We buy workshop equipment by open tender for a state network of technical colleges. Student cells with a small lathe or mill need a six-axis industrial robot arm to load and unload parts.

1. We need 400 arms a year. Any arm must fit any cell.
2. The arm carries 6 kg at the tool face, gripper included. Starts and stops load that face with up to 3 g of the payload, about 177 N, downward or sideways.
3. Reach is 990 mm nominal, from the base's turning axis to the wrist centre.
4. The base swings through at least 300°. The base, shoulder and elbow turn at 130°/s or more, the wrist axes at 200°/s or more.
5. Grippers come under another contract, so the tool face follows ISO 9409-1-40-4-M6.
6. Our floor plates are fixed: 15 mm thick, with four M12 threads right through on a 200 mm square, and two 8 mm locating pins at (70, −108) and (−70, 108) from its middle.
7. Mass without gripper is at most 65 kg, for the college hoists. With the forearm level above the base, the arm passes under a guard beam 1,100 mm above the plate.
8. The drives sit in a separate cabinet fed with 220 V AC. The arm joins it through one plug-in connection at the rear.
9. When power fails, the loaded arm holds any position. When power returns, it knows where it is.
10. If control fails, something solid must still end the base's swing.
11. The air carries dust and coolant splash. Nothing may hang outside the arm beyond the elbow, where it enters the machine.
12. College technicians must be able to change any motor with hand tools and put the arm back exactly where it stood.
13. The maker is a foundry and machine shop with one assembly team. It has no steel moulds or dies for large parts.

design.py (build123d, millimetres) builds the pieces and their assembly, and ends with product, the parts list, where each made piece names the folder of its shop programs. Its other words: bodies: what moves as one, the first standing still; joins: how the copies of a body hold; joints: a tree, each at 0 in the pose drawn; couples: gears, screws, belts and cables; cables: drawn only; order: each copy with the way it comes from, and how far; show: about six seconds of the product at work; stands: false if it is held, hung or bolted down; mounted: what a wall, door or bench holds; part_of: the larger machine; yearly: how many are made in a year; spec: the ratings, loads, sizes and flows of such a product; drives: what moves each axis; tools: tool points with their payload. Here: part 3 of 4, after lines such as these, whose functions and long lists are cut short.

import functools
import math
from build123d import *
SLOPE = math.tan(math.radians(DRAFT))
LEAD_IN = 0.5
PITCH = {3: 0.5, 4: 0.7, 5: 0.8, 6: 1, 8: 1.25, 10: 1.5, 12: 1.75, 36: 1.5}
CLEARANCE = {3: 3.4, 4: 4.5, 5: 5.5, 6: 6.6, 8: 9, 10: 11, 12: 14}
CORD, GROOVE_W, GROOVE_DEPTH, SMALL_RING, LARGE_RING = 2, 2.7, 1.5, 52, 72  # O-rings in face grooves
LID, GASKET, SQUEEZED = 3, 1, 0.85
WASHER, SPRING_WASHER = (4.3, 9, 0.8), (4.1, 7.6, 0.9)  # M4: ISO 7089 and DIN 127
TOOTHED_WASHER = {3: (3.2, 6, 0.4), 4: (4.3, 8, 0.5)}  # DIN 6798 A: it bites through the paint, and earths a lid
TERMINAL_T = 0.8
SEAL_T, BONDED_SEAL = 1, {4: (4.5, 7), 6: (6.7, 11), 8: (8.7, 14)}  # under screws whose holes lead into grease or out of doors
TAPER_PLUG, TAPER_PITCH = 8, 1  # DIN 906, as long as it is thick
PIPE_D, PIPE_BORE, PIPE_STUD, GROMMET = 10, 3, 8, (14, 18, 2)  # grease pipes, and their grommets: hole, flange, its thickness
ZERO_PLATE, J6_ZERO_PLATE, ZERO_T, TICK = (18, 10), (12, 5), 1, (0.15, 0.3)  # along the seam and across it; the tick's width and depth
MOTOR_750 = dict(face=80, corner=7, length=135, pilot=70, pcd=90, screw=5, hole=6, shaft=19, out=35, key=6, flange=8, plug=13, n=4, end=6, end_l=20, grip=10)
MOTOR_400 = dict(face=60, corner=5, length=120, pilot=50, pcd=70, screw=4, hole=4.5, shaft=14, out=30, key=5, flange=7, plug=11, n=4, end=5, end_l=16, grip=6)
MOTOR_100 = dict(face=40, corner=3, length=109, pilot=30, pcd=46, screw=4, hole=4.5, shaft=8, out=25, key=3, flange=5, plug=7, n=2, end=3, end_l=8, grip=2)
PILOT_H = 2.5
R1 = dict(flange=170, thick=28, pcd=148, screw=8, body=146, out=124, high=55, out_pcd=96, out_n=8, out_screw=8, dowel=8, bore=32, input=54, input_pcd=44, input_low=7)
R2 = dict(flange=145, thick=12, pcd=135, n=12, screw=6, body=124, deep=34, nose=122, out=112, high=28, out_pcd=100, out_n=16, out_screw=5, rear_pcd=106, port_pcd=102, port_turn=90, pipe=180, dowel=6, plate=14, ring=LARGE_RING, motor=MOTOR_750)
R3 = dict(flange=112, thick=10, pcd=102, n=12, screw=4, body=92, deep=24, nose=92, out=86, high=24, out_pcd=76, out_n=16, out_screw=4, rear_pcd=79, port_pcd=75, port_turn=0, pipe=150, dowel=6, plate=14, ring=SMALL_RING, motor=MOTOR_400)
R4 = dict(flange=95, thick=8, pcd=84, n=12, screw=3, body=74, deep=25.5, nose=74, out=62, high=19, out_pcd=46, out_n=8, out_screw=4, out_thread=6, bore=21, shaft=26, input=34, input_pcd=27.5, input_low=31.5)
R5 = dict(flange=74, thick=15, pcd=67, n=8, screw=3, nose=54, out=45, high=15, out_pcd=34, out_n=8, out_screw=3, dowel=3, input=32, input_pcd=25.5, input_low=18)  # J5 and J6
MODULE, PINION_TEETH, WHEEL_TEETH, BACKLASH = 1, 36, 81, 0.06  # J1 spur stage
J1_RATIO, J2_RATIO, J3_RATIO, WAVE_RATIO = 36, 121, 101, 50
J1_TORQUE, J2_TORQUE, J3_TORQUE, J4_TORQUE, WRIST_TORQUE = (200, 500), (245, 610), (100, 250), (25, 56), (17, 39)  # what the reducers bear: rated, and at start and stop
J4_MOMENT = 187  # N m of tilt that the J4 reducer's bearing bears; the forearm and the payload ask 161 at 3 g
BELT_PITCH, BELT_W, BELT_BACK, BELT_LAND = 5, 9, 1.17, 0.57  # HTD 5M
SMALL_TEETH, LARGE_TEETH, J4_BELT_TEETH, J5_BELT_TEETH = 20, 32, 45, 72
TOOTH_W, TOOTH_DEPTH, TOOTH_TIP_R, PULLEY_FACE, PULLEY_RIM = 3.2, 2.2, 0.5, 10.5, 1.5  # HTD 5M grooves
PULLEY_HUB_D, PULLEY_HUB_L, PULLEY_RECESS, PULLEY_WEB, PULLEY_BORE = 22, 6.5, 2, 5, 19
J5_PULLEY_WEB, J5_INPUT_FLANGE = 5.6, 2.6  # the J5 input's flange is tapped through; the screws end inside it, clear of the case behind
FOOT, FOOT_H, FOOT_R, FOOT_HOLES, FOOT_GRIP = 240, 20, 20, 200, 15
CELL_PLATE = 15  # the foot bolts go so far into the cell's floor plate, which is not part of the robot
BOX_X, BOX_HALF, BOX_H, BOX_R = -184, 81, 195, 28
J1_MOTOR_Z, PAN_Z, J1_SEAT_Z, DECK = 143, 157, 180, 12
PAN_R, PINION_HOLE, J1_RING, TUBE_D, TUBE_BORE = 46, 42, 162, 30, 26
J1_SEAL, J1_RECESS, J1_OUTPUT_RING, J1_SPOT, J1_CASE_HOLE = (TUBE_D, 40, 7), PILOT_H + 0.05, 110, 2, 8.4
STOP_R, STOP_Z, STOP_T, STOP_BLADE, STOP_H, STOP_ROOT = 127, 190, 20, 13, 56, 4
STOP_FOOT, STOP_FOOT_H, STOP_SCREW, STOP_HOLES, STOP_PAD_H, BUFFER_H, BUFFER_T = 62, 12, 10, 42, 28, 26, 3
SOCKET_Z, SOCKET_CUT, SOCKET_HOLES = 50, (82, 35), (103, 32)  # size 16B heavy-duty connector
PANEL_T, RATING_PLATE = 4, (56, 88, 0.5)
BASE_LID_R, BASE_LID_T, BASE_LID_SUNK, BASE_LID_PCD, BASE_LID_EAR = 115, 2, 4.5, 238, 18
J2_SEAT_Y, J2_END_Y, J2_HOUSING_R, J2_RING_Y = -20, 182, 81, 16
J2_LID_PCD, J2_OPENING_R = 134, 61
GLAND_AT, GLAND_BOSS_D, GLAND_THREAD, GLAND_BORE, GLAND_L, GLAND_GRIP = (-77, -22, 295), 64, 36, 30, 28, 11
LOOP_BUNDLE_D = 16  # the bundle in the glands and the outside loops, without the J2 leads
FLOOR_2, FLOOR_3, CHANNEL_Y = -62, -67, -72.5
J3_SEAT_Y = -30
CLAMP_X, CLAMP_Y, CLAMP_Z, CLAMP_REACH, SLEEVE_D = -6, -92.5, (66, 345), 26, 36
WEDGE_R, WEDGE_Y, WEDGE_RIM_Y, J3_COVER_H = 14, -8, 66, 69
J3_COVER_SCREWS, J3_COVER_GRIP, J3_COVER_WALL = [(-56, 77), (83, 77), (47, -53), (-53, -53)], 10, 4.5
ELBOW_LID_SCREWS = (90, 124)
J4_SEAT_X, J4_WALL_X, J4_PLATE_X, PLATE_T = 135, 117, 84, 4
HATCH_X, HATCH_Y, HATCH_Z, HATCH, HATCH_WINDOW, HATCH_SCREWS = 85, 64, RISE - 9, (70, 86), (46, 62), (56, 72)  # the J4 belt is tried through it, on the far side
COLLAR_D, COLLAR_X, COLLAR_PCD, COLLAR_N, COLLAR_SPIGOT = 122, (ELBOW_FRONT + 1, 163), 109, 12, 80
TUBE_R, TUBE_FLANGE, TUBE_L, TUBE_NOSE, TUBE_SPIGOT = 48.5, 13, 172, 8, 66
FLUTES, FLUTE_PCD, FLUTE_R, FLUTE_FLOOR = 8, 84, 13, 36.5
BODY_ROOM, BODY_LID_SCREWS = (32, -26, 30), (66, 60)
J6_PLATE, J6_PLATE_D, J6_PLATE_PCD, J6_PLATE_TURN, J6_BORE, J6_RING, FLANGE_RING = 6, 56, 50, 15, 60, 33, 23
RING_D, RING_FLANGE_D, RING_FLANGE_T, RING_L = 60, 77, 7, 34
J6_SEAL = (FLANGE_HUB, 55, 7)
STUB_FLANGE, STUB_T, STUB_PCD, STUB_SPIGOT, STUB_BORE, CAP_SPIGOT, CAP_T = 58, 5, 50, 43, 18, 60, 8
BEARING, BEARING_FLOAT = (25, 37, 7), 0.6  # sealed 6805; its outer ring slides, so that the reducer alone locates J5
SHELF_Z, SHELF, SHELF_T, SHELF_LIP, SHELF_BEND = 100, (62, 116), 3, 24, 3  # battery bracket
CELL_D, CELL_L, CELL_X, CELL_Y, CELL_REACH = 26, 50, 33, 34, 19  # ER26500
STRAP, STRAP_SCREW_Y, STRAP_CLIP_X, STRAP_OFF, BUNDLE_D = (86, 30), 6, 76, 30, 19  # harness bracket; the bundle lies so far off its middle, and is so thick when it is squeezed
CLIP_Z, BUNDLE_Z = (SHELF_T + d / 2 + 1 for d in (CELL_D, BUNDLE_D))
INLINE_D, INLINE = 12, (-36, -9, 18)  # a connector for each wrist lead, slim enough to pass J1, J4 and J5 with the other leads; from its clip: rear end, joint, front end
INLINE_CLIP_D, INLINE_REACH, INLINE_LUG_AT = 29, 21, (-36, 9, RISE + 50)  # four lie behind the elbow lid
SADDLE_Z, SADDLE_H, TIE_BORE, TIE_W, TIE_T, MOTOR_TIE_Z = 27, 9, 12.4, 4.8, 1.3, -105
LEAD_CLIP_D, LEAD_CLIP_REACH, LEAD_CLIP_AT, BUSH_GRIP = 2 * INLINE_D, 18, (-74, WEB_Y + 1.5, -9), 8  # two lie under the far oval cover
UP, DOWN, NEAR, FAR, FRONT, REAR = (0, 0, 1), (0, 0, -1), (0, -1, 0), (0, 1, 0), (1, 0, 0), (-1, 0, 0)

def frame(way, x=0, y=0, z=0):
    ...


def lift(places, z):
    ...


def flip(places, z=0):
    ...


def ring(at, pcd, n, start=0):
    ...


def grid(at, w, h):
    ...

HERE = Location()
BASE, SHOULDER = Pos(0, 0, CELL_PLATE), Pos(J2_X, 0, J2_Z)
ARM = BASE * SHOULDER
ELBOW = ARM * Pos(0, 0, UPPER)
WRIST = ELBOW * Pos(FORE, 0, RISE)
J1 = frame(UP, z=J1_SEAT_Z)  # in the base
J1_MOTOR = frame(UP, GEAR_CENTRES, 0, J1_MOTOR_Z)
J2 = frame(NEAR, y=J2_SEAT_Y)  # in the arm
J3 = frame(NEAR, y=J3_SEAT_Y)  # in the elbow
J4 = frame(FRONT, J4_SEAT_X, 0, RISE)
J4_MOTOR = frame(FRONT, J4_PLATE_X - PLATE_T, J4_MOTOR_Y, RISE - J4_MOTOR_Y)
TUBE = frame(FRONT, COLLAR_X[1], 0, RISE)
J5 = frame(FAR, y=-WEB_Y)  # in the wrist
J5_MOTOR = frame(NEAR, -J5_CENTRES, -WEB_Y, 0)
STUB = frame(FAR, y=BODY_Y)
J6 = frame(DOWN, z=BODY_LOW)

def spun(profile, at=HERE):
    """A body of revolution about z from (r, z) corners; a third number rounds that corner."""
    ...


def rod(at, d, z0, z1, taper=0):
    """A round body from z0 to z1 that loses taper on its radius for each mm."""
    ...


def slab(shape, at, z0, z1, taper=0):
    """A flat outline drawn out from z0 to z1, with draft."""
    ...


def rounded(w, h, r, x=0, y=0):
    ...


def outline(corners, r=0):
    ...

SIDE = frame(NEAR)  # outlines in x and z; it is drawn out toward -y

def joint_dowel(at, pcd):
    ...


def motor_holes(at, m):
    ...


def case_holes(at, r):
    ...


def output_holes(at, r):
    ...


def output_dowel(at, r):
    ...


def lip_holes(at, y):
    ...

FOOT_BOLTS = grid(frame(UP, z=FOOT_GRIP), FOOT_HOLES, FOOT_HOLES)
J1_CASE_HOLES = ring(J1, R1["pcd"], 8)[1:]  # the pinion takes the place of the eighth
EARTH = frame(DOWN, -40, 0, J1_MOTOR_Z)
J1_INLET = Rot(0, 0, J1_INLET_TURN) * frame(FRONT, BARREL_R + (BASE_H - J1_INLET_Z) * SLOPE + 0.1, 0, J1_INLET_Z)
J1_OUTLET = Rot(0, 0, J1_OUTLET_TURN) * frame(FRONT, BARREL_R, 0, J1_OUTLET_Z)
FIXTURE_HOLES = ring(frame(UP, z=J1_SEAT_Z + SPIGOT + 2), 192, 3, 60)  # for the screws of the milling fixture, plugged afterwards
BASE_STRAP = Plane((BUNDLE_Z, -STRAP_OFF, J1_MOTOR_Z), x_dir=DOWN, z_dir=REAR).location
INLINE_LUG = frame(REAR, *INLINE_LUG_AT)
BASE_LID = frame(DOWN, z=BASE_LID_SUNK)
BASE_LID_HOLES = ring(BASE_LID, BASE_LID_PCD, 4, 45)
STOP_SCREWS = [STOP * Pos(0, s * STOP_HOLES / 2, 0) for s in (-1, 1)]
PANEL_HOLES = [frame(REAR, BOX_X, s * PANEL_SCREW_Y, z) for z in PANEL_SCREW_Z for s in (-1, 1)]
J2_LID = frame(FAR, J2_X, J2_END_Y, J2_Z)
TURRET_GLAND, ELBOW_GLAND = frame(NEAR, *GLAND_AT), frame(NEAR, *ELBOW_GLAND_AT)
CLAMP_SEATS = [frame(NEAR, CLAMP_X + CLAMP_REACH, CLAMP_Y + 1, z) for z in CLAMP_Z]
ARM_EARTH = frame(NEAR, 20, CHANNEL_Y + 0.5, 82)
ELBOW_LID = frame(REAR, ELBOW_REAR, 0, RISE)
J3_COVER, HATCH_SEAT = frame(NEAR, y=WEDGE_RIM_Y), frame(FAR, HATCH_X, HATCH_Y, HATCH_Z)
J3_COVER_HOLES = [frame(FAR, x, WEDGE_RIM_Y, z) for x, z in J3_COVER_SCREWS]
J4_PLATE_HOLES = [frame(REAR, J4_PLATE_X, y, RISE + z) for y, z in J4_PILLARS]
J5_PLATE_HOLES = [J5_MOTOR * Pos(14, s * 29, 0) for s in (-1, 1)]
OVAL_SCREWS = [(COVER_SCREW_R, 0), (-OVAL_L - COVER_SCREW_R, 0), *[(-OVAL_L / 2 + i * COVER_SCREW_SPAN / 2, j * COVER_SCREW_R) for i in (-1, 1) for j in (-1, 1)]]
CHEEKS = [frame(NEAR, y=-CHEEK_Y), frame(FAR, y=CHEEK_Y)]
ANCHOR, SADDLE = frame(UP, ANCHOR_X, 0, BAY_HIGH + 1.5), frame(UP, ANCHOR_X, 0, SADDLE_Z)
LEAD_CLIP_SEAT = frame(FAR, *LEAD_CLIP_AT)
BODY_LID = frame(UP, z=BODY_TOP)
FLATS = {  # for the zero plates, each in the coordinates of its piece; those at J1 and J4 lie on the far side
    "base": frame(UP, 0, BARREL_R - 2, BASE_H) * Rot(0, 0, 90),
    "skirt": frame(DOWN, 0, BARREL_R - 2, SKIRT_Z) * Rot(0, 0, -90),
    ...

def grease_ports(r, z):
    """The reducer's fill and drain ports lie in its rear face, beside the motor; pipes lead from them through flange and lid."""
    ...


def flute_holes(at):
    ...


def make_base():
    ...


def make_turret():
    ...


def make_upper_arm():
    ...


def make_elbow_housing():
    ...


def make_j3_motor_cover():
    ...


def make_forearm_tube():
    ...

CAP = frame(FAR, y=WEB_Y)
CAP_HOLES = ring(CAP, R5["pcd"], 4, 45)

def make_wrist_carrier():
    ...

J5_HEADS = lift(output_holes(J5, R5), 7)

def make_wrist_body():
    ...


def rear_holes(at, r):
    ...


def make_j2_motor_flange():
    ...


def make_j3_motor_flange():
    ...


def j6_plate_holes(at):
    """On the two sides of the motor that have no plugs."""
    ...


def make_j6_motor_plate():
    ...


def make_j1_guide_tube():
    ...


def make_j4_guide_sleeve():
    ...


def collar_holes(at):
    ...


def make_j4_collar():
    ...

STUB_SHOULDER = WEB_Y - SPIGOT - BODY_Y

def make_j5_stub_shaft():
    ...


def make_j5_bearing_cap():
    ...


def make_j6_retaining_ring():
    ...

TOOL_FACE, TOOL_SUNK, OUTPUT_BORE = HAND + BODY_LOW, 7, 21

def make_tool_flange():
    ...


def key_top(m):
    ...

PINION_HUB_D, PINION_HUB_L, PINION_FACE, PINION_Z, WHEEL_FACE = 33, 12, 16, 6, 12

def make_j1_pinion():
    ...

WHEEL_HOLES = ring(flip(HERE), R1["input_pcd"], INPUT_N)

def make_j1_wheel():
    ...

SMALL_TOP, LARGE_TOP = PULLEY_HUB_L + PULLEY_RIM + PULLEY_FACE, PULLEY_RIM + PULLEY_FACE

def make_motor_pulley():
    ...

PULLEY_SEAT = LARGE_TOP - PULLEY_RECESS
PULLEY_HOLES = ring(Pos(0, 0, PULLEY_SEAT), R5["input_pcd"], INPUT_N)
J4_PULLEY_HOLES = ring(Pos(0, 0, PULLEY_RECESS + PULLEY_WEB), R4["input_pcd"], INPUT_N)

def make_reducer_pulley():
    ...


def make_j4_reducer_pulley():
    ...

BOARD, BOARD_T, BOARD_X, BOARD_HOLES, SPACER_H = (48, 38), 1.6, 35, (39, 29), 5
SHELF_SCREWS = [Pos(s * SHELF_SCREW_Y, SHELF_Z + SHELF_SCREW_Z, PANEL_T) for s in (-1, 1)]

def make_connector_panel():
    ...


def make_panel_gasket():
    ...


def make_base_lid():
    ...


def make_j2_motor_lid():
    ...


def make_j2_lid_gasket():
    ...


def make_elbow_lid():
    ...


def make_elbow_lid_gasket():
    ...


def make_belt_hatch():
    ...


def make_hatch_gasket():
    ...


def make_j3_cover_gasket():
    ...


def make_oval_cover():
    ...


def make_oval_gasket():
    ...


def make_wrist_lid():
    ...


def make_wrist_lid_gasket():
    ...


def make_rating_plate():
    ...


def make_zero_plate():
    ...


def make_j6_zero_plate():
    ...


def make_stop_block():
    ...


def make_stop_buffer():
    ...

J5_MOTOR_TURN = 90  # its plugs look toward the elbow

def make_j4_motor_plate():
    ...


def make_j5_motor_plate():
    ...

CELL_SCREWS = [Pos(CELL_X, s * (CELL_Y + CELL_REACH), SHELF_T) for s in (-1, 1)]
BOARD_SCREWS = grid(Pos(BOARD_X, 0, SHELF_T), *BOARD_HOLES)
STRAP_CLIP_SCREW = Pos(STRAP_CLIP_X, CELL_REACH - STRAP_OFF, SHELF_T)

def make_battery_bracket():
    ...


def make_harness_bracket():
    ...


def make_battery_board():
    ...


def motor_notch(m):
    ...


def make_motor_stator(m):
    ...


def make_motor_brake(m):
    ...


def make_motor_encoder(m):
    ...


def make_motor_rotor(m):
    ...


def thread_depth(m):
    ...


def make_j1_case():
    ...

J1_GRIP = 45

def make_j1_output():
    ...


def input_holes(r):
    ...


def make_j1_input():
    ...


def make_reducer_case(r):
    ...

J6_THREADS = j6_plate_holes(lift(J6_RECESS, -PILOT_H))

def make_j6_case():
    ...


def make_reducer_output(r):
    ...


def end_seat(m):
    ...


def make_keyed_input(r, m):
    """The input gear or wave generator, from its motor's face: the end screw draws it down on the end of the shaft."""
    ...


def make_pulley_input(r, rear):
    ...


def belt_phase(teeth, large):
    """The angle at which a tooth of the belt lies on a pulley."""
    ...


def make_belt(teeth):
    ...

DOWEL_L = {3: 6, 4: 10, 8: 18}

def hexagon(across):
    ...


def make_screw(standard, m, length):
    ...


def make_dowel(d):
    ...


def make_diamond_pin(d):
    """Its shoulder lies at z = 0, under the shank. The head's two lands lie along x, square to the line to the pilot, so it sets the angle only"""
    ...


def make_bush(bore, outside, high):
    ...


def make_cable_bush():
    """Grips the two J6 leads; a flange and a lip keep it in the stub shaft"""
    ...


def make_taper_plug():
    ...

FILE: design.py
def make_grease_pipe(length):
    """A stud at z = 0; a thread and two spanner flats at the far end"""
    r, bore = PIPE_D / 2, PIPE_BORE / 2
    with BuildPart() as pipe:
        add(spun([(bore, -PIPE_STUD), (2.4, -PIPE_STUD), (3, 0.6 - PIPE_STUD), (3, 0), (r, 0), (r, length - LEAD_IN), (r - LEAD_IN, length), (3, length), (3, length - 10), (bore, length - 10)]))
        add([slab(rounded(2, PIPE_D, 0, s * (r + 0.5)), HERE, length - 6.5, length - 1.5) for s in (-1, 1)], mode=Mode.SUBTRACT)
    return pipe.part


def make_grommet():
    """It is pushed in from outside, until its lip springs out behind the wall."""
    hole, out, bore, t = GROMMET[0] / 2, GROMMET[1] / 2, PIPE_D / 2, GROMMET[2]
    with BuildPart() as grommet:
        add(spun([(bore, -t), (hole - 0.5, -t), (hole + 0.8, -0.5), (hole + 0.8, 0), (hole, 0), (hole, LID), (out, LID), (out, LID + t, 0.8), (bore, LID + t)]))
    return grommet.part


def make_blanking_plug():
    r = CLEARANCE[6] / 2
    with BuildPart() as plug:
        add(spun([(0, -9), (r - 0.6, -9), (r + 0.2, -6), (r + 0.2, 0), (5, 0), (5, 2, 1), (0, 2)]))
    return plug.part


def make_tie_saddle():
    """Hangs under the anchor screw, with its tie closed round the four wrist leads"""
    loop = Rot(0, 0, 45) * frame(FRONT, z=-SADDLE_H - TIE_BORE / 2)
    with BuildPart() as saddle:
        add([rod(HERE, 8, -SADDLE_H, 0), rod(loop, TIE_BORE + 2 * TIE_T, -TIE_W / 2, TIE_W / 2)])
        add([rod(loop, TIE_BORE, -9, 9), rod(HERE, 4, -8, 1)], mode=Mode.SUBTRACT)
    return saddle.part


def make_motor_tie():
    """Holds the J2 leads against their motor, ahead of the plugs"""
    m = MOTOR_750
    half, notch, over = m["face"] / 2, motor_notch(m), m["face"] / 6 + 3
    corners = [(half, -notch), (half, notch), (notch, half), (over, half + 10.5), (-over, half + 9), (-notch, half), (-half, notch), (-half, -notch), (-notch, -half), (notch, -half)]
    with BuildPart() as tie:
        with BuildSketch(Plane.XY.offset(-TIE_W / 2)):
            add(outline(corners))
            offset(amount=TIE_T)
            add(outline(corners), mode=Mode.SUBTRACT)
        extrude(amount=TIE_W, dir=UP)
        add(slab(rounded(8, 4.4, 0, 0, half + 12.6), HERE, -4, 4))
    return tie.part


def make_inline_half(z0, z1):
    with BuildPart() as half:
        add(rod(HERE, INLINE_D, z0, z1))
        chamfer(half.edges().filter_by(GeomType.CIRCLE), 1)
    return half.part


def make_o_ring(bore):
    with BuildPart() as o_ring:
        Torus((bore + CORD) / 2, CORD / 2)
    return o_ring.part


def make_lip_seal(shaft, outside, wide):
    r, out = shaft / 2, outside / 2
    with BuildPart() as seal:
        add(spun([(r + 1, 0), (out, 0), (out, wide), (out - 1.5, wide), (out - 1.5, 1.5), (r + 2, 1.5), (r + 2, wide - 1), (r + 0.8, wide - 1), (r - 0.2, wide - 2.5), (r + 1, wide - 4)]))
    return seal.part


def make_p_clip(bore, reach, screw, wide, drop):
    """A band round z with a double tab toward +x, whose underside lies drop below the middle."""
    with BuildPart() as clip:
        add([rod(HERE, bore + 2, -wide / 2, wide / 2), slab(rounded(reach + 5, 2, 0, (reach + 5) / 2, 1 - drop), HERE, -wide / 2, wide / 2)])
        add([rod(HERE, bore, -wide, wide), rod(frame(FAR, reach, -drop), CLEARANCE[screw], -1, 3)], mode=Mode.SUBTRACT)
    return clip.part


def make_harness_gland():
    """Its split rubber insert goes in after the leads, and squeezes them; the two are drawn as one"""
    bore, grip, r = GLAND_BORE / 2, LOOP_BUNDLE_D / 2, GLAND_THREAD / 2
    with BuildPart() as gland:
        add(slab(hexagon(48), HERE, 0, 8))
        add(rod(HERE, GLAND_THREAD, -1, 9), mode=Mode.SUBTRACT)
        add(spun([(grip, 2), (bore, -3), (bore, -GLAND_GRIP), (r, -GLAND_GRIP), (r, 1), (21, 1), (21, 11), (23, 11), (23, GLAND_L, 4), (SLEEVE_D / 2 + 0.3, GLAND_L), (SLEEVE_D / 2 + 0.3, 12), (grip, 10)]))
    return gland.part


def make_ring_terminal():
    with BuildPart() as tag:
        add([rod(HERE, 8, 0, TERMINAL_T), slab(rounded(9, 4, 0, -6.5), HERE, 0, TERMINAL_T), rod(frame(REAR, -8, 0, 2), 4, 0, 7)])
        add(rod(HERE, 4.3, -1, 2), mode=Mode.SUBTRACT)
    return tag.part


HOOD_W, HOOD_H, HOOD_Z, HOOD_GLAND_X, HOOD_GLAND_L, SOCKET_T = 93.5, 43, (27, 90), 22, 24, 4  # size 16B, z points away from the panel


def make_connector_housing():
    with BuildPart() as housing:
        add([slab(rounded(113, HOOD_H + 2, 4), HERE, 0, SOCKET_T), slab(rounded(HOOD_W, HOOD_H, 4), HERE, SOCKET_T, HOOD_Z[0]), slab(rounded(SOCKET_CUT[0] - 4, SOCKET_CUT[1] - 3, 2), HERE, -12, 0)])
        add([rod(p, CLEARANCE[4], -1, SOCKET_T + 1) for p in grid(HERE, *SOCKET_HOLES)], mode=Mode.SUBTRACT)
    return housing.part


def make_connector_hood():
    with BuildPart() as hood:
        add(slab(rounded(HOOD_W, HOOD_H, 4), HERE, *HOOD_Z))
        fillet(hood.edges().group_by(Axis.Z)[-1], 2)
        add([slab(rounded(HOOD_W - 12, HOOD_H + 1.6, 0), HERE, z, z + 2.5) for z in (HOOD_Z[1] - 22, HOOD_Z[1] - 16, HOOD_Z[1] - 10)])
    return hood.part


def make_connector_lever():
    x, half = HOOD_W / 2, HOOD_H / 2
    side = outline([(x - 24, 8, 4), (x - 8, 8, 4), (x + 7, 24, 5), (x + 7, 46, 2), (x - 2, 46, 2), (x - 8, 38, 3), (x - 24, 38, 6)])
    with BuildPart() as lever:
        add(slab(side, SIDE, -half - 2, half + 2))
        add(slab(rounded(2 * x + 9, HOOD_H, 0), HERE, 0, 60), mode=Mode.SUBTRACT)
    return lever.part


def make_hood_gland():
    with BuildPart() as gland:
        add([slab(hexagon(29), HERE, 0, 4), slab(hexagon(29), HERE, 8, 16), spun([(0, 1), (13.5, 1), (13.5, HOOD_GLAND_L, 5), (0, HOOD_GLAND_L)])])
        add(rod(HERE, 17, 3, 40), mode=Mode.SUBTRACT)
    return gland.part


# ---------------------------------------------------------------- where the pieces sit
BASE_J1, TURRET_J2, ARM_J3, ELBOW_J4, FORE_TUBE = BASE * J1, ARM * J2, ELBOW * J3, ELBOW * J4, ELBOW * TUBE
WRIST_J5, WRIST_J6 = WRIST * J5, WRIST * J6
J2_FLANGE, J3_FLANGE = (lift(at, -r["deep"] - r["plate"]) for at, r in ((TURRET_J2, R2), (ARM_J3, R3)))
J6_FACE = PILOT_H - R5["thick"] - J6_PLATE
MOTORS = {1: BASE * J1_MOTOR, 2: J2_FLANGE * Rot(0, 0, 90), 3: J3_FLANGE, 4: ELBOW * J4_MOTOR, 5: WRIST * J5_MOTOR * Rot(0, 0, J5_MOTOR_TURN), 6: lift(WRIST_J6, J6_FACE) * Rot(0, 0, 180)}
MOTOR_SIZE = {1: MOTOR_750, 2: MOTOR_750, 3: MOTOR_400, 4: MOTOR_100, 5: MOTOR_100, 6: MOTOR_100}
J5_PLATE = WRIST * J5_MOTOR

# Belts lie in the middle of the large pulleys' teeth; each pulley is turned until its grooves meet the belt's teeth.
J4_BELT_Z = J4_SEAT_X - R4["input_low"] + PULLEY_RECESS - PULLEY_RIM - PULLEY_FACE / 2 - J4_PLATE_X + PLATE_T
J5_BELT_Z = R5["input_low"] - PULLEY_RECESS + PULLEY_FACE / 2
J4_BELT, J5_BELT = lift(MOTORS[4], J4_BELT_Z) * Rot(0, 0, 135), lift(J5_PLATE, J5_BELT_Z)
J4_INPUT, J5_INPUT = ELBOW_J4 * Rot(0, 0, 135 + belt_phase(J4_BELT_TEETH, 1)), WRIST_J5 * Rot(0, 0, -belt_phase(J5_BELT_TEETH, 1))
ROTORS = {**MOTORS, 1: MOTORS[1] * Rot(0, 0, 180 / PINION_TEETH), 4: MOTORS[4] * Rot(0, 0, 135 + belt_phase(J4_BELT_TEETH, 0)), 5: J5_PLATE * Rot(0, 0, belt_phase(J5_BELT_TEETH, 0))}
SMALL_PULLEYS = [lift(ROTORS[k], z - SMALL_TOP + PULLEY_FACE / 2) for k, z in ((4, J4_BELT_Z), (5, J5_BELT_Z))]
J4_PULLEY, J5_PULLEY = flip(J4_INPUT, PULLEY_RECESS - R4["input_low"]), lift(J5_INPUT, -R5["input_low"] - PULLEY_SEAT)
PINION, WHEEL = lift(ROTORS[1], PINION_Z), lift(BASE_J1, 2 - R1["input_low"] - WHEEL_FACE)

PANEL_AT = BASE * frame(FRONT, BOX_X - SQUEEZED - PANEL_T)
SOCKET = BASE * frame(REAR, BOX_X - SQUEEZED - PANEL_T, 0, SOCKET_Z)
SHELF_AT = BASE * Pos(BOX_X - SQUEEZED, 0, SHELF_Z)
CELLS = [SHELF_AT * Plane((CELL_X, s * CELL_Y, CLIP_Z), x_dir=(0, s, 0), z_dir=(s, 0, 0)).location for s in (-1, 1)]
BOARD_AT = SHELF_AT * Pos(BOARD_X, 0, SHELF_T + SPACER_H)
RATING_AT = BASE * Plane((BOX_X + 3 + RATING_PLATE[0] / 2, 118 * SLOPE - BOX_HALF, 118), x_dir=FRONT, z_dir=(0, -1, SLOPE)).location
CLAMPS = [ARM * frame(DOWN, CLAMP_X, CLAMP_Y, z) for z in CLAMP_Z]
OVALS = [WRIST * cheek for cheek in CHEEKS]
ELBOW_LID_AT, J3_COVER_AT, COVERED = ELBOW * ELBOW_LID, ELBOW * lift(J3_COVER, -SQUEEZED), SQUEEZED + LID
J1_SEAL_AT = BASE * frame(UP, z=PAN_Z - 0.5 - J1_SEAL[2])
BEARING_AT = WRIST * lift(STUB, STUB_SHOULDER)
J2_LID_AT, HATCH_AT = BASE * lift(J2_LID, SQUEEZED), ELBOW * HATCH_SEAT
STOP_AT = BASE * frame(FRONT, -STOP_R - STOP_T / 2, 0, STOP_Z)
BUFFERS = [BASE * frame(side, -STOP_R, side[1] * STOP_BLADE / 2, STOP_Z + STOP_H - 2 - BUFFER_H / 2) for side in (NEAR, FAR)]
STRAP_AT = BASE * BASE_STRAP
HARNESS_CLIP = STRAP_AT * frame(FRONT, STRAP_CLIP_X, -STRAP_OFF, BUNDLE_Z)
ELBOW_CLIP_AT = Vector(INLINE_LUG_AT) - (INLINE_CLIP_D / 2 + 1, 0, INLINE_REACH)
WRIST_CLIP_AT = Vector(LEAD_CLIP_AT) + (0, LEAD_CLIP_D / 2 + 1, -LEAD_CLIP_REACH)
INLINE_CLIP, LEAD_CLIP = ELBOW * Plane(ELBOW_CLIP_AT, x_dir=UP, z_dir=NEAR).location, WRIST * Plane(WRIST_CLIP_AT, x_dir=UP, z_dir=REAR).location
INLINE_PITCH = (INLINE_CLIP_D - INLINE_D) / math.sqrt(2)
INLINES = grid(ELBOW * frame(FAR, *ELBOW_CLIP_AT), INLINE_PITCH, INLINE_PITCH) + ring(WRIST * frame(FRONT, *WRIST_CLIP_AT), INLINE_D, 2)
POWER_INLINES, SIGNAL_INLINES = (1, 3, 6), (2, 4, 5)  # those of the motor leads and those of the encoder leads, which are keyed apart
FLAT_LINKS = {"base": BASE, "skirt": BASE, "turret": BASE, "shoulder hub": ARM, "elbow hub": ARM, "elbow": ELBOW, "nose": ELBOW, "collar": FORE_TUBE}
ZERO_PLATES = [link * FLATS[name] * frame(FRONT, z=-(ZERO_PLATE[1] + 1) / 2) for name, link in FLAT_LINKS.items()]
J6_ZERO_PLATES = [WRIST_J6 * FLATS[name] * frame(FRONT, z=-(J6_ZERO_PLATE[1] + 1) / 2) for name in ("ring", "flange")]
EARTHS = [BASE * EARTH, ARM * ARM_EARTH * Rot(0, 0, -50)]
J1_CASE_SEATS = [BASE * p for p in flip(J1_CASE_HOLES, J1_SPOT - DECK)]
J2_PORTS, J3_PORTS = ([at * p for p in grease_ports(r, -r["deep"])] for at, r in ((TURRET_J2, R2), (ARM_J3, R3)))
PIPE_ENDS = lift(J2_PORTS, SEAL_T + R2["pipe"]) + lift(J3_PORTS, SEAL_T + R3["pipe"])
GROMMETS = [J2_LID_AT * flip(p) for p in grease_ports(R2, 0)] + [J3_COVER_AT * p for p in grease_ports(R3, J3_COVER_WALL - J3_COVER_H)]
BELT_MOTOR_SEATS = [p for k in (4, 5) for p in flip(motor_holes(MOTORS[k], MOTOR_100), -MOTOR_100["flange"])]
SLOT_SEATS = lift([ELBOW * p for p in J4_PLATE_HOLES] + [WRIST * p for p in J5_PLATE_HOLES], PLATE_T)


def dowel_at(places, d):
    return [lift(p, -DOWEL_L[d] / 2) for p in places]


def within(at, places):
    return [at * p for p in places]


LID_SEATS = {  # where the heads of a lid's screws bear
    "panel": within(BASE, lift(PANEL_HOLES, SQUEEZED + PANEL_T)),
    "J2": ring(lift(J2_LID_AT, LID), J2_LID_PCD, 6),
    "J3": within(ELBOW, lift(J3_COVER_HOLES, SQUEEZED + J3_COVER_GRIP)),
    "elbow": grid(lift(ELBOW_LID_AT, COVERED), *ELBOW_LID_SCREWS),
    "hatch": grid(lift(HATCH_AT, COVERED), *HATCH_SCREWS),
    **{side: [at * Pos(x, z, COVERED) for x, z in OVAL_SCREWS] for side, at in zip(("near oval", "far oval"), OVALS)},
}
WRIST_LID_SEATS = grid(WRIST * lift(BODY_LID, COVERED), *BODY_LID_SCREWS)


def earthed(seats, m=4):
    """The first screw of a lid has a toothed washer under its head."""
    return [lift(seats[0], TOOTHED_WASHER[m][2]), *seats[1:]]


def set_screw(hub, m, z, length):
    return hub * frame(FRONT, key_top(m) + length, 0, z)


BLACK, BRIGHT, ORANGE = "blackened steel", "stainless steel", "#e8600c paint"
CAP_SCREW, BUTTON, GRUB = "ISO4762", "ISO7380", "ISO4026"
# Cap screws inside the joints are class 12.9. All screws go in with threadlocker, which also seals those in through holes.
SCREWS = {  # standard, thread, length, finish, where the heads bear
    "Foot bolt": (CAP_SCREW, 12, FOOT_GRIP + CELL_PLATE, BLACK, within(BASE, FOOT_BOLTS)),
    "Stop screw": (CAP_SCREW, STOP_SCREW, 30, ORANGE, within(BASE, lift(STOP_SCREWS, STOP_FOOT_H))),
    "Earth screw": (BUTTON, 4, 8, BRIGHT, lift(EARTHS, TERMINAL_T + SPRING_WASHER[2])),
    "Base lid screw": (BUTTON, 4, 8, BRIGHT, within(BASE, lift(BASE_LID_HOLES, BASE_LID_T))),
    "Panel screw": (BUTTON, 4, 12, BRIGHT, earthed(LID_SEATS["panel"])),
    "Connector screw": (CAP_SCREW, 4, 8, BRIGHT, grid(lift(SOCKET, SOCKET_T), *SOCKET_HOLES)),
    "Bracket screw": (BUTTON, 3, 6, BRIGHT, lift(within(PANEL_AT, SHELF_SCREWS), SHELF_T)),
    "Base bracket screw": (BUTTON, 3, 8, BRIGHT, lift(lip_holes(STRAP_AT, STRAP_SCREW_Y), SHELF_T)),
    "Clip screw": (BUTTON, 3, 5, BRIGHT, lift(within(SHELF_AT, CELL_SCREWS) + [STRAP_AT * STRAP_CLIP_SCREW], 2)),
    "Board screw": (CAP_SCREW, 3, 10, BRIGHT, within(SHELF_AT, lift(BOARD_SCREWS, SPACER_H + BOARD_T))),
    "Grease plug": (CAP_SCREW, 6, 8, BLACK, lift(PIPE_ENDS, SEAL_T)),
    **{f"J{k} input screw": (CAP_SCREW, m["end"], m["end_l"], BLACK, [ROTORS[k] * end_seat(m)]) for k, m in MOTOR_SIZE.items() if k in (2, 3, 6)},
    "J1 case screw": (CAP_SCREW, 8, 25, BLACK, lift(J1_CASE_SEATS, SEAL_T)),
    "J1 output screw": (CAP_SCREW, 8, 60, BLACK, flip(output_holes(BASE_J1, R1), -J1_GRIP)),
    "J1 wheel screw": (CAP_SCREW, 4, 16, BLACK, within(WHEEL, WHEEL_HOLES)),
    "J1 motor screw": (CAP_SCREW, 5, 16, BLACK, flip(motor_holes(MOTORS[1], MOTOR_750), -MOTOR_750["flange"])),
    "Pinion set screw": (GRUB, 4, 4, BLACK, [set_screw(PINION, MOTOR_750, PINION_HUB_L / 2, 4)]),
    "J2 case screw": (CAP_SCREW, 6, 25, BLACK, lift(case_holes(TURRET_J2, R2), R2["thick"])),
    "J2 output screw": (CAP_SCREW, 5, 20, ORANGE, lift(output_holes(TURRET_J2, R2), J2_SEAT_Y - FLOOR_2 - R2["high"] - 5)),
    "J2 flange screw": (CAP_SCREW, 6, 25, BLACK, flip(rear_holes(J2_FLANGE, R2))),
    "J2 motor screw": (CAP_SCREW, 5, 20, BLACK, flip(motor_holes(MOTORS[2], MOTOR_750), -MOTOR_750["flange"])),
    "J2 lid screw": (BUTTON, 4, 12, BRIGHT, earthed(LID_SEATS["J2"])),
    "Clamp screw": (CAP_SCREW, 5, 10, BRIGHT, within(ARM, lift(CLAMP_SEATS, 2))),
    "J3 case screw": (CAP_SCREW, 4, 20, BLACK, lift(case_holes(ARM_J3, R3), R3["thick"])),
    "J3 output screw": (CAP_SCREW, 4, 16, ORANGE, lift(output_holes(ARM_J3, R3), J3_SEAT_Y - FLOOR_3 - R3["high"] - 4)),
    "J3 flange screw": (CAP_SCREW, 4, 20, BLACK, flip(rear_holes(J3_FLANGE, R3))),
    "J3 motor screw": (CAP_SCREW, 4, 16, BLACK, flip(motor_holes(MOTORS[3], MOTOR_400), -MOTOR_400["flange"])),
    "J3 cover screw": (CAP_SCREW, 4, 20, BRIGHT, earthed(LID_SEATS["J3"])),
    "Elbow lid screw": (BUTTON, 4, 12, BRIGHT, earthed(LID_SEATS["elbow"])),
    "Hatch screw": (BUTTON, 4, 10, BRIGHT, earthed(LID_SEATS["hatch"])),
    "J4 case screw": (CAP_SCREW, 3, 16, BLACK, lift(case_holes(ELBOW_J4, R4), R4["thick"])),
    "J4 output screw": (CAP_SCREW, 4, 14, BLACK, lift(output_holes(ELBOW_J4, R4), COLLAR_X[1] - J4_SEAT_X - R4["high"])),
    "J4 plate screw": (CAP_SCREW, 4, 12, BLACK, lift(SLOT_SEATS[:2], WASHER[2])),
    "J4 pulley screw": (CAP_SCREW, 3, 8, BLACK, within(J4_PULLEY, J4_PULLEY_HOLES)),
    "J5 pulley screw": (CAP_SCREW, 3, 8, BLACK, within(J5_PULLEY, flip(PULLEY_HOLES, -J5_PULLEY_WEB))),
    "Pulley set screw": (GRUB, 3, 5, BLACK, [set_screw(p, MOTOR_100, PULLEY_HUB_L / 2, 5) for p in SMALL_PULLEYS]),
    "Wrist motor screw": (CAP_SCREW, 4, 10, BLACK, lift(BELT_MOTOR_SEATS, SPRING_WASHER[2]) + flip(motor_holes(MOTORS[6], MOTOR_100), -MOTOR_100["flange"])),
    "Collar screw": (CAP_SCREW, 4, 25, ORANGE, collar_holes(lift(FORE_TUBE, TUBE_FLANGE))),
    "Tube screw": (CAP_SCREW, 4, 16, ORANGE, flip(flute_holes(FORE_TUBE), TUBE_L - TUBE_NOSE)),
    "Anchor screw": (CAP_SCREW, 4, 35, ORANGE, [WRIST * lift(ANCHOR, SEAL_T)]),
    "Lead clip screw": (BUTTON, 4, 8, BRIGHT, lift([WRIST * LEAD_CLIP_SEAT, ELBOW * INLINE_LUG], 2)),
    "J5 case screw": (CAP_SCREW, 3, 22, BLACK, flip(case_holes(WRIST_J5, R5), -R5["thick"])),
    "J5 output screw": (CAP_SCREW, 3, 12, BLACK, within(WRIST, J5_HEADS)),
    "J5 plate screw": (CAP_SCREW, 4, 12, BLACK, lift(SLOT_SEATS[2:], WASHER[2])),
    "Stub screw": (CAP_SCREW, 3, 10, BLACK, ring(WRIST * lift(STUB, STUB_T), STUB_PCD, 4, 45)),
    "Cap screw": (CAP_SCREW, 3, 16, BLACK, within(WRIST, lift(CAP_HOLES, CAP_T))),
    "Cover screw": (BUTTON, 4, 12, BRIGHT, earthed(LID_SEATS["near oval"]) + earthed(LID_SEATS["far oval"])),
    "Wrist lid screw": (CAP_SCREW, 3, 10, ORANGE, earthed(WRIST_LID_SEATS, 3)),
    "J6 plate screw": (CAP_SCREW, 3, 12, BLACK, flip(j6_plate_holes(lift(WRIST_J6, J6_FACE)))),
    "J6 ring screw": (CAP_SCREW, 3, 30, ORANGE, lift(case_holes(WRIST_J6, R5), RING_FLANGE_T)),
    "Tool flange screw": (CAP_SCREW, 3, 30, BLACK, lift(output_holes(WRIST_J6, R5), TOOL_FACE - TOOL_SUNK - R5["high"])),
}
DOWELS = {
    "J1 dowel": (R1["dowel"], output_dowel(BASE_J1, R1)),
    "Tube dowel": (4, joint_dowel(FORE_TUBE, COLLAR_PCD - 6) + joint_dowel(lift(FORE_TUBE, TUBE_L), FLUTE_PCD - 2)),
    "Wrist dowel": (R5["dowel"], output_dowel(WRIST_J5, R5) + output_dowel(WRIST_J6, R5)),
}


def copies(part, places):
    return [p * part for p in places]


def screws(name):
    return copies(make_screw(*SCREWS[name][:3]), SCREWS[name][4])


def dowels(name):
    d, places = DOWELS[name]
    return copies(make_dowel(d), dowel_at(places, d))


def motors(make, axes, places=MOTORS):
    return copies(make(MOTOR_SIZE[axes[0]]), [places[k] for k in axes])


def flange_rings(at, thick):
    return [lift(at, GROOVE_DEPTH - CORD / 2), lift(at, thick - GROOVE_DEPTH + CORD / 2)]


if __name__ == "__main__":
    assembly = Compound(children=[
        BASE * make_base(),  # Base-1
        BASE * make_turret(),  # Turret-1
        ARM * make_upper_arm(),  # Upper arm-1
        ELBOW * make_elbow_housing(),  # Elbow housing-1
        J3_COVER_AT * make_j3_motor_cover(),  # J3 motor cover-1
        FORE_TUBE * make_j4_collar(),  # J4 collar-1
        FORE_TUBE * make_forearm_tube(),  # Forearm tube-1
        WRIST * make_wrist_carrier(),  # Wrist carrier-1
        WRIST * make_wrist_body(),  # Wrist body-1
        WRIST_J6 * make_j6_retaining_ring(),  # J6 retaining ring-1
        WRIST_J6 * make_tool_flange(),  # Tool flange-1
        PANEL_AT * make_connector_panel(),  # Connector panel-1
        BASE * frame(FRONT, BOX_X - GASKET) * make_panel_gasket(),  # Panel gasket-1
        BASE * BASE_LID * make_base_lid(),  # Base lid-1

        RATING_AT * make_rating_plate(),  # Rating plate-1
        J2_LID_AT * make_j2_motor_lid(),  # J2 motor lid-1
        BASE * J2_LID * make_j2_lid_gasket(),  # J2 lid gasket-1
        lift(ELBOW_LID_AT, SQUEEZED) * make_elbow_lid(),  # Elbow lid-1
        ELBOW_LID_AT * make_elbow_lid_gasket(),  # Elbow lid gasket-1
        lift(HATCH_AT, SQUEEZED) * make_belt_hatch(),  # Belt hatch-1
        HATCH_AT * make_hatch_gasket(),  # Hatch gasket-1
        STOP_AT * make_stop_block(),  # Stop block-1
        *copies(make_stop_buffer(), BUFFERS),  # Stop buffer
        *copies(make_zero_plate(), ZERO_PLATES),  # Zero plate
        *copies(make_j6_zero_plate(), J6_ZERO_PLATES),  # J6 zero plate
        ELBOW * lift(J3_COVER, -GASKET) * make_j3_cover_gasket(),  # J3 cover gasket-1
        *copies(make_oval_cover(), lift(OVALS, SQUEEZED)),  # Oval cover
        *copies(make_oval_gasket(), OVALS),  # Oval gasket
        WRIST * lift(BODY_LID, SQUEEZED) * make_wrist_lid(),  # Wrist lid-1
        WRIST * BODY_LID * make_wrist_lid_gasket(),  # Wrist lid gasket-1
        STRAP_AT * make_harness_bracket(),  # Harness bracket-1
        SHELF_AT * make_battery_bracket(),  # Battery bracket-1
        BOARD_AT * make_battery_board(),  # Battery board-1
        lift(BASE_J1, R1["high"]) * make_j1_guide_tube(),  # J1 guide tube-1
        PINION * make_j1_pinion(),  # J1 pinion-1
        WHEEL * make_j1_wheel(),  # J1 wheel-1
        J2_FLANGE * make_j2_motor_flange(),  # J2 motor flange-1
        J3_FLANGE * make_j3_motor_flange(),  # J3 motor flange-1
        MOTORS[4] * make_j4_motor_plate(),  # J4 motor plate-1
        J5_PLATE * make_j5_motor_plate(),  # J5 motor plate-1
        lift(WRIST_J6, J6_FACE) * make_j6_motor_plate(),  # J6 motor plate-1
        FORE_TUBE * make_j4_guide_sleeve(),  # J4 guide sleeve-1
        *copies(make_motor_pulley(), SMALL_PULLEYS),  # Motor pulley
        J4_PULLEY * make_j4_reducer_pulley(),  # J4 reducer pulley-1
        J5_PULLEY * make_reducer_pulley(),  # Reducer pulley-1
        WRIST * STUB * make_j5_stub_shaft(),  # J5 stub shaft-1
        WRIST * CAP * make_j5_bearing_cap(),  # J5 bearing cap-1
        *motors(make_motor_stator, (1, 2)),  # Stator 750 W
        *motors(make_motor_brake, (1, 2)),  # Brake 750 W
        *motors(make_motor_encoder, (1, 2)),  # Encoder 750 W
        *motors(make_motor_rotor, (1, 2), ROTORS),  # Rotor 750 W
        *motors(make_motor_stator, (3,)),  # Stator 400 W
        *motors(make_motor_brake, (3,)),  # Brake 400 W
        *motors(make_motor_encoder, (3,)),  # Encoder 400 W
        *motors(make_motor_rotor, (3,), ROTORS),  # Rotor 400 W
        *motors(make_motor_stator, (4, 5, 6)),  # Stator 100 W
        *motors(make_motor_brake, (4, 5, 6)),  # Brake 100 W
        *motors(make_motor_encoder, (4, 5, 6)),  # Encoder 100 W
        *motors(make_motor_rotor, (4, 5, 6), ROTORS),  # Rotor 100 W
        BASE_J1 * make_j1_case(),  # J1 reducer case-1
        BASE_J1 * make_j1_output(),  # J1 reducer output-1
        BASE_J1 * make_j1_input(),  # J1 reducer input-1
        TURRET_J2 * make_reducer_case(R2),  # J2 reducer case-1
        TURRET_J2 * make_reducer_output(R2),  # J2 reducer output-1
        ROTORS[2] * make_keyed_input(R2, MOTOR_750),  # J2 reducer input-1
        ARM_J3 * make_reducer_case(R3),  # J3 reducer case-1
        ARM_J3 * make_reducer_output(R3),  # J3 reducer output-1
        ROTORS[3] * make_keyed_input(R3, MOTOR_400),  # J3 reducer input-1
        ELBOW_J4 * make_reducer_case(R4),  # J4 reducer case-1
        ELBOW_J4 * make_reducer_output(R4),  # J4 reducer output-1
        J4_INPUT * make_pulley_input(R4, R4["deep"]),  # J4 reducer input-1
        WRIST_J5 * make_reducer_case(R5),  # J5 reducer case-1
        WRIST_J5 * make_reducer_output(R5),  # J5 reducer output-1
        J5_INPUT * make_pulley_input(R5, R5["thick"]),  # J5 reducer input-1
        WRIST_J6 * make_j6_case(),  # J6 reducer case-1
        WRIST_J6 * make_reducer_output(R5),  # J6 reducer output-1
        ROTORS[6] * make_keyed_input(R5, MOTOR_100),  # J6 reducer input-1
        J4_BELT * make_belt(J4_BELT_TEETH),  # J4 belt-1
        J5_BELT * make_belt(J5_BELT_TEETH),  # J5 belt-1
        BEARING_AT * make_bush(BEARING[0], 28.8, BEARING[2]),  # J5 bearing inner ring-1
        BEARING_AT * make_bush(29.2, BEARING[1], BEARING[2]),  # J5 bearing outer ring-1
        WRIST * STUB * make_cable_bush(),  # J5 cable bush-1
        J1_SEAL_AT * make_lip_seal(*J1_SEAL),  # J1 lip seal-1
        flip(WRIST_J6, RING_L - 1) * make_lip_seal(*J6_SEAL),  # J6 lip seal-1
        lift(BASE_J1, CORD / 2 - GROOVE_DEPTH) * make_o_ring(J1_RING),  # J1 O-ring-1
        *copies(make_o_ring(LARGE_RING), flange_rings(J2_FLANGE, R2["plate"])),  # Large O-ring
        *copies(make_o_ring(SMALL_RING), [*flange_rings(J3_FLANGE, R3["plate"]), lift(MOTORS[1], J1_RECESS + GROOVE_DEPTH - CORD / 2)]),  # Small O-ring
        lift(BASE_J1, R1["high"] + GROOVE_DEPTH - CORD / 2) * make_o_ring(J1_OUTPUT_RING),  # J1 output O-ring-1
        *copies(make_o_ring(J6_RING), flange_rings(lift(WRIST_J6, J6_FACE), J6_PLATE)),  # J6 O-ring
        lift(WRIST_J6, R5["high"] + GROOVE_DEPTH - CORD / 2) * make_o_ring(FLANGE_RING),  # Flange O-ring-1
        *copies(make_bush(*BONDED_SEAL[8], SEAL_T), J1_CASE_SEATS),  # Case screw seal
        *copies(make_bush(*BONDED_SEAL[6], SEAL_T), J2_PORTS + J3_PORTS + PIPE_ENDS),  # Plug seal
        *copies(make_grease_pipe(R2["pipe"]), lift(J2_PORTS, SEAL_T)),  # J2 grease pipe
        *copies(make_grease_pipe(R3["pipe"]), lift(J3_PORTS, SEAL_T)),  # J3 grease pipe
        *copies(make_grommet(), GROMMETS),  # Pipe grommet
        *copies(make_taper_plug(), within(BASE, lift([J1_INLET, J1_OUTLET], -0.5))),  # J1 grease plug
        WRIST * ANCHOR * make_bush(*BONDED_SEAL[4], SEAL_T),  # Anchor seal-1
        *copies(make_blanking_plug(), within(BASE, FIXTURE_HOLES)),  # Blanking plug
        *copies(make_harness_gland(), [BASE * TURRET_GLAND, ELBOW * ELBOW_GLAND]),  # Harness gland
        *copies(make_p_clip(SLEEVE_D, CLAMP_REACH, 5, 10, 1), CLAMPS),  # Harness clamp
        SOCKET * make_connector_housing(),  # Connector housing-1
        SOCKET * make_connector_hood(),  # Connector hood-1
        *copies(make_connector_lever(), [SOCKET, SOCKET * Rot(0, 0, 180)]),  # Connector lever
        *copies(make_hood_gland(), [SOCKET * Pos(s * HOOD_GLAND_X, 0, HOOD_Z[1]) for s in (-1, 1)]),  # Hood gland
        *copies(rod(HERE, CELL_D, -CELL_L / 2, CELL_L / 2), CELLS),  # Encoder cell
        *copies(make_p_clip(CELL_D, CELL_REACH, 3, 12, CELL_D / 2 + 1), CELLS),  # P-clip
        HARNESS_CLIP * make_p_clip(BUNDLE_D, CELL_REACH, 3, 12, BUNDLE_D / 2 + 1),  # Harness clip-1
        INLINE_CLIP * make_p_clip(INLINE_CLIP_D, INLINE_REACH, 4, 10, INLINE_CLIP_D / 2 + 1),  # Connector clip-1
        LEAD_CLIP * make_p_clip(LEAD_CLIP_D, LEAD_CLIP_REACH, 4, 10, LEAD_CLIP_D / 2 + 1),  # Lead clip-1
        WRIST * SADDLE * make_tie_saddle(),  # Tie saddle-1
        lift(MOTORS[2], MOTOR_TIE_Z) * make_motor_tie(),  # Cable tie-1
        *copies(make_inline_half(*INLINE[:2]), [INLINES[n - 1] for n in POWER_INLINES]),  # Wrist harness socket
        *copies(make_inline_half(*INLINE[1:]), [INLINES[n - 1] for n in POWER_INLINES]),  # Wrist harness plug
        *copies(make_inline_half(*INLINE[:2]), [INLINES[n - 1] for n in SIGNAL_INLINES]),  # Wrist signal socket
        *copies(make_inline_half(*INLINE[1:]), [INLINES[n - 1] for n in SIGNAL_INLINES]),  # Wrist signal plug
        *copies(make_bush(3.2, 6, SPACER_H), within(SHELF_AT, BOARD_SCREWS)),  # Board spacer
        *copies(make_ring_terminal(), EARTHS),  # Earth terminal
        *copies(make_bush(*SPRING_WASHER), lift(EARTHS, TERMINAL_T) + BELT_MOTOR_SEATS),  # Spring washer
        *copies(make_bush(*WASHER), SLOT_SEATS),  # Washer
        *copies(make_bush(*TOOTHED_WASHER[4]), [seats[0] for seats in LID_SEATS.values()]),  # Toothed washer
        WRIST_LID_SEATS[0] * make_bush(*TOOTHED_WASHER[3]),  # Small toothed washer-1
        *dowels("J1 dowel"),  # J1 dowel
        *copies(make_diamond_pin(R2["dowel"]), output_dowel(TURRET_J2, R2) + output_dowel(ARM_J3, R3)),  # Arm dowel
        *dowels("Tube dowel"),  # Tube dowel
        *dowels("Wrist dowel"),  # Wrist dowel
        *screws("Foot bolt"),  # Foot bolt
        *screws("Stop screw"),  # Stop screw
        *screws("Earth screw"),  # Earth screw
        *screws("Base lid screw"),  # Base lid screw
        *screws("Panel screw"),  # Panel screw
        *screws("Connector screw"),  # Connector screw
        *screws("Bracket screw"),  # Bracket screw
        *screws("Base bracket screw"),  # Base bracket screw
        *screws("Clip screw"),  # Clip screw
        *screws("Board screw"),  # Board screw
        *screws("Grease plug"),  # Grease plug
        *screws("J1 case screw"),  # J1 case screw
        *screws("J1 output screw"),  # J1 output screw
        *screws("J1 wheel screw"),  # J1 wheel screw
        *screws("J1 motor screw"),  # J1 motor screw
        *screws("Pinion set screw"),  # Pinion set screw
        *screws("J2 case screw"),  # J2 case screw
        *screws("J2 output screw"),  # J2 output screw
        *screws("J2 flange screw"),  # J2 flange screw
        *screws("J2 motor screw"),  # J2 motor screw
        *screws("J2 input screw"),  # J2 input screw
        *screws("J2 lid screw"),  # J2 lid screw
        *screws("Clamp screw"),  # Clamp screw
        *screws("J3 case screw"),  # J3 case screw
        *screws("J3 output screw"),  # J3 output screw
        *screws("J3 flange screw"),  # J3 flange screw
        *screws("J3 motor screw"),  # J3 motor screw
        *screws("J3 input screw"),  # J3 input screw
        *screws("J3 cover screw"),  # J3 cover screw
        *screws("Elbow lid screw"),  # Elbow lid screw
        *screws("Hatch screw"),  # Hatch screw
        *screws("J4 case screw"),  # J4 case screw
        *screws("J4 output screw"),  # J4 output screw
        *screws("J4 plate screw"),  # J4 plate screw
        *screws("J4 pulley screw"),  # J4 pulley screw
        *screws("J5 pulley screw"),  # J5 pulley screw
        *screws("Pulley set screw"),  # Pulley set screw
        *screws("Wrist motor screw"),  # Wrist motor screw
        *screws("Collar screw"),  # Collar screw
        *screws("Tube screw"),  # Tube screw
        *screws("Anchor screw"),  # Anchor screw
        *screws("Lead clip screw"),  # Lead clip screw
        *screws("J5 case screw"),  # J5 case screw
        *screws("J5 output screw"),  # J5 output screw
        *screws("J5 plate screw"),  # J5 plate screw
        *screws("Stub screw"),  # Stub screw
        *screws("Cap screw"),  # Cap screw
        *screws("Cover screw"),  # Cover screw
        *screws("Wrist lid screw"),  # Wrist lid screw
        *screws("J6 input screw"),  # J6 input screw
        *screws("J6 plate screw"),  # J6 plate screw
        *screws("J6 ring screw"),  # J6 ring screw
        *screws("Tool flange screw"),  # Tool flange screw
    ])


# ---------------------------------------------------------------- the product
def xyz(v):
    return [round(c, 3) for c in v]


def way(at):
    return xyz((at * Pos(0, 0, 1)).position - at.position)


def made(name, material, finish):
    return name, {"folder": name.lower().replace(" ", "_"), "material": material, "finish": finish}


def bought(name, what, material, finish, grams, **more):
    return name, {"bought": what, "material": material, "finish": finish, "grams": grams, **more}


def threads(places, m, depth=None, male=False, pitch=None):
    return [{"male": male, "d": m, "pitch": pitch or PITCH[m], "from": xyz(p.position), "to": xyz(lift(p, -(depth or thread_depth(m))).position)} for p in places]


def motor_pieces(m, watts, torque, hold, grams):
    what = f"AC servo motor {watts} W 220 V 3000 rpm {torque} N m, with shaft seal, key, tapped shaft end, 24 V spring brake {hold} N m, 23 bit multi-turn absolute encoder and keyed plugs"
    parts = (("Stator", "aluminium", "black paint", 0.52), ("Rotor", "steel", "bright steel", 0.2), ("Brake", "steel", "dark grey paint", 0.22), ("Encoder", "PA6-GF30", "black plastic", 0.06))
    end = {"threads": threads([Pos(0, 0, m["out"])], m["end"])}
    return [bought(f"{part} {watts} W", what, material, finish, round(grams * share), **(end if part == "Rotor" else {})) for part, material, finish, share in parts]


def reducer_pieces(axis, what, grams, case=(), output=(), shaft=()):
    parts = (("case", "grey steel", case), ("output", "bright steel", output), ("input", "bright steel", shaft))
    return [bought(f"{axis} reducer {part}", what, "alloy steel", finish, g, **({"threads": holes} if holes else {})) for (part, finish, holes), g in zip(parts, grams)]


def output_threads(r):
    return threads(output_holes(HERE, r), r["out_screw"], r.get("out_thread"))


def rear_threads(r):
    return threads(rear_holes(flip(HERE, -r["deep"]), r), r["screw"]) + threads(grease_ports(r, -r["deep"]), 6)


CAST, BAR, PLATE, NBR = "aluminium A356", "aluminium 6061-T6", "aluminium 5052-H32", "rubber NBR"  # the foundry heat treats the castings to T6 before they are machined; that is no step here
CONNECTOR = "heavy-duty connector set, size 16B, 20 power contacts 500 V 16 A and 50 signal contacts, with flange gasket, hood, two levers and two M25 glands"
INLINE_PLUG = f"push-pull cable connector, {INLINE_D} across, with cable collets"
PIECES = dict([
    *[made(n, CAST, ORANGE) for n in ("Base", "Turret", "Upper arm", "Elbow housing", "J3 motor cover", "Forearm tube", "Wrist carrier", "Wrist body")],
    *[made(n, BAR, ORANGE) for n in ("J4 collar", "J6 retaining ring")],
    *[made(n, BAR, "aluminium") for n in ("J2 motor flange", "J3 motor flange", "J6 motor plate", "J4 guide sleeve", "J5 bearing cap", "Motor pulley", "Reducer pulley", "J4 reducer pulley")],
    *[made(n, PLATE, ORANGE) for n in ("J2 motor lid", "Elbow lid", "Belt hatch", "Oval cover", "Wrist lid")],
    *[made(n, NBR, "black rubber") for n in ("Panel gasket", "J2 lid gasket", "Elbow lid gasket", "J3 cover gasket", "Hatch gasket", "Oval gasket", "Wrist lid gasket", "Stop buffer")],
    *[made(n, "mild steel S235", "zinc steel") for n in ("J4 motor plate", "J5 motor plate", "Battery bracket", "Harness bracket", "Base lid")],
    *[made(n, "alloy steel 42CrMo4", "bright steel") for n in ("J1 pinion", "J1 wheel")],
    *[made(n, "steel C45", BLACK) for n in ("Tool flange", "J5 stub shaft")],
    made("J1 guide tube", "stainless steel 304", BRIGHT),
    made("Connector panel", "mild steel S235", ORANGE),
    made("Stop block", "structural steel S355", ORANGE),
    *[made(n, PLATE, "aluminium") for n in ("Rating plate", "Zero plate", "J6 zero plate")],
    made("Battery board", "FR4", "green plastic"),
    *motor_pieces(MOTOR_750, 750, 2.39, 3.2, 3000), *motor_pieces(MOTOR_400, 400, 1.27, 1.5, 1600), *motor_pieces(MOTOR_100, 100, 0.32, 0.6, 700),
    *reducer_pieces("J1", f"cycloidal reducer, hollow, {J1_RATIO} to 1, {J1_TORQUE[0]} N m, with angular-contact main bearings, lip seal and grease ways through its output", (2100, 2700, 450), case=threads(flip(ring(HERE, R1["pcd"], 8)[1:]), R1["screw"]), shaft=threads(input_holes(R1), 4)),
    *reducer_pieces("J2", f"cycloidal reducer, two-stage, {J2_RATIO} to 1, {J2_TORQUE[0]} N m, with angular-contact main bearings, lip seal and two grease ports", (2300, 1300, 200), case=rear_threads(R2), output=output_threads(R2)),
    *reducer_pieces("J3", f"cycloidal reducer, two-stage, {J3_RATIO} to 1, {J3_TORQUE[0]} N m, with crossed roller main bearing, lip seal and two grease ports", (1300, 700, 100), case=rear_threads(R3), output=output_threads(R3)),
    *reducer_pieces("J4", f"strain wave reducer, sealed hollow unit 20, {WAVE_RATIO} to 1, {J4_TORQUE[0]} N m, with crossed roller bearing for {J4_MOMENT} N m", (938, 276, 120), output=output_threads(R4), shaft=threads(input_holes(R4), 3, 4.5)),
    *reducer_pieces("J5", f"strain wave reducer, sealed flat unit 20, {WAVE_RATIO} to 1, {WRIST_TORQUE[0]} N m, with crossed roller bearing and pulley flange", (480, 110, 80), output=output_threads(R5), shaft=threads(input_holes(R5), 3, J5_INPUT_FLANGE)),
    *reducer_pieces("J6", f"strain wave reducer, flat unit 20, {WAVE_RATIO} to 1, {WRIST_TORQUE[0]} N m, with crossed roller bearing and keyed wave generator", (480, 110, 60), case=threads(J6_THREADS, 3), output=output_threads(R5)),
    *[bought(f"{axis} belt", f"timing belt HTD 5M, {BELT_W} wide, endless, {teeth * BELT_PITCH} long", "rubber", "black rubber", round(teeth / 6), flexible=True) for axis, teeth in (("J4", J4_BELT_TEETH), ("J5", J5_BELT_TEETH))],
    ("J5 bearing inner ring", {"bought": "BEARING 6805"}), ("J5 bearing outer ring", {"bought": "BEARING 6805"}),
    *[bought(f"{axis} lip seal", "rotary shaft seal {} x {} x {}, type A, NBR".format(*size), NBR, "black rubber", 9) for axis, size in (("J1", J1_SEAL), ("J6", J6_SEAL))],
    *[(name, {"bought": f"ORING {bore}x{CORD}", "material": NBR}) for name, bore in (("J1 O-ring", J1_RING), ("J1 output O-ring", J1_OUTPUT_RING), ("Large O-ring", LARGE_RING), ("Small O-ring", SMALL_RING), ("J6 O-ring", J6_RING), ("Flange O-ring", FLANGE_RING))],
    # A bonded seal is a steel ring with a nitrile lip in its bore; the two are drawn as one
    *[bought(name, "bonded seal M{}, {} x {} x {}".format(m, *BONDED_SEAL[m], SEAL_T), "steel", "zinc steel", round(0.08 * m - 0.1, 1)) for name, m in (("Case screw seal", 8), ("Plug seal", 6), ("Anchor seal", 4))],
    bought("Blanking plug", f"rubber blanking plug for a {CLEARANCE[6]} mm hole", NBR, "black rubber", 0.5),
    ("Washer", {"bought": "ISO7089 M4"}),
    bought("Spring washer", "spring lock washer M4, DIN 127 B, {} x {} x {}".format(*SPRING_WASHER), "spring steel", "zinc steel", 0.2),
    *[bought(name, "toothed lock washer M{}, DIN 6798 A, {} x {} x {}, captive on its screw".format(m, *TOOTHED_WASHER[m]), "stainless spring steel 301", BRIGHT, grams) for name, m, grams in (("Toothed washer", 4, 0.1), ("Small toothed washer", 3, 0.05))],
    bought("J1 grease plug", f"taper screw plug DIN906 M{TAPER_PLUG}x{TAPER_PITCH}, steel, hexagon socket 4", "mild steel S235", ORANGE, 2.5, threads=threads([HERE], TAPER_PLUG, TAPER_PLUG, True, TAPER_PITCH)),
    *[bought(f"{axis} grease pipe", f"grease nipple extension, M6 male and female, {PIPE_D} x {r['pipe']}", "steel", "zinc steel", round(0.56 * r["pipe"]), threads=threads([HERE], 6, PIPE_STUD, True) + threads([Pos(0, 0, r["pipe"])], 6, 10)) for axis, r in (("J2", R2), ("J3", R3))],
    bought("Pipe grommet", f"rubber grommet for a {GROMMET[0]} mm hole, {GROMMET[0]} x {PIPE_D}, {LID} mm panel", NBR, "black rubber", 1.2, flexible=True),
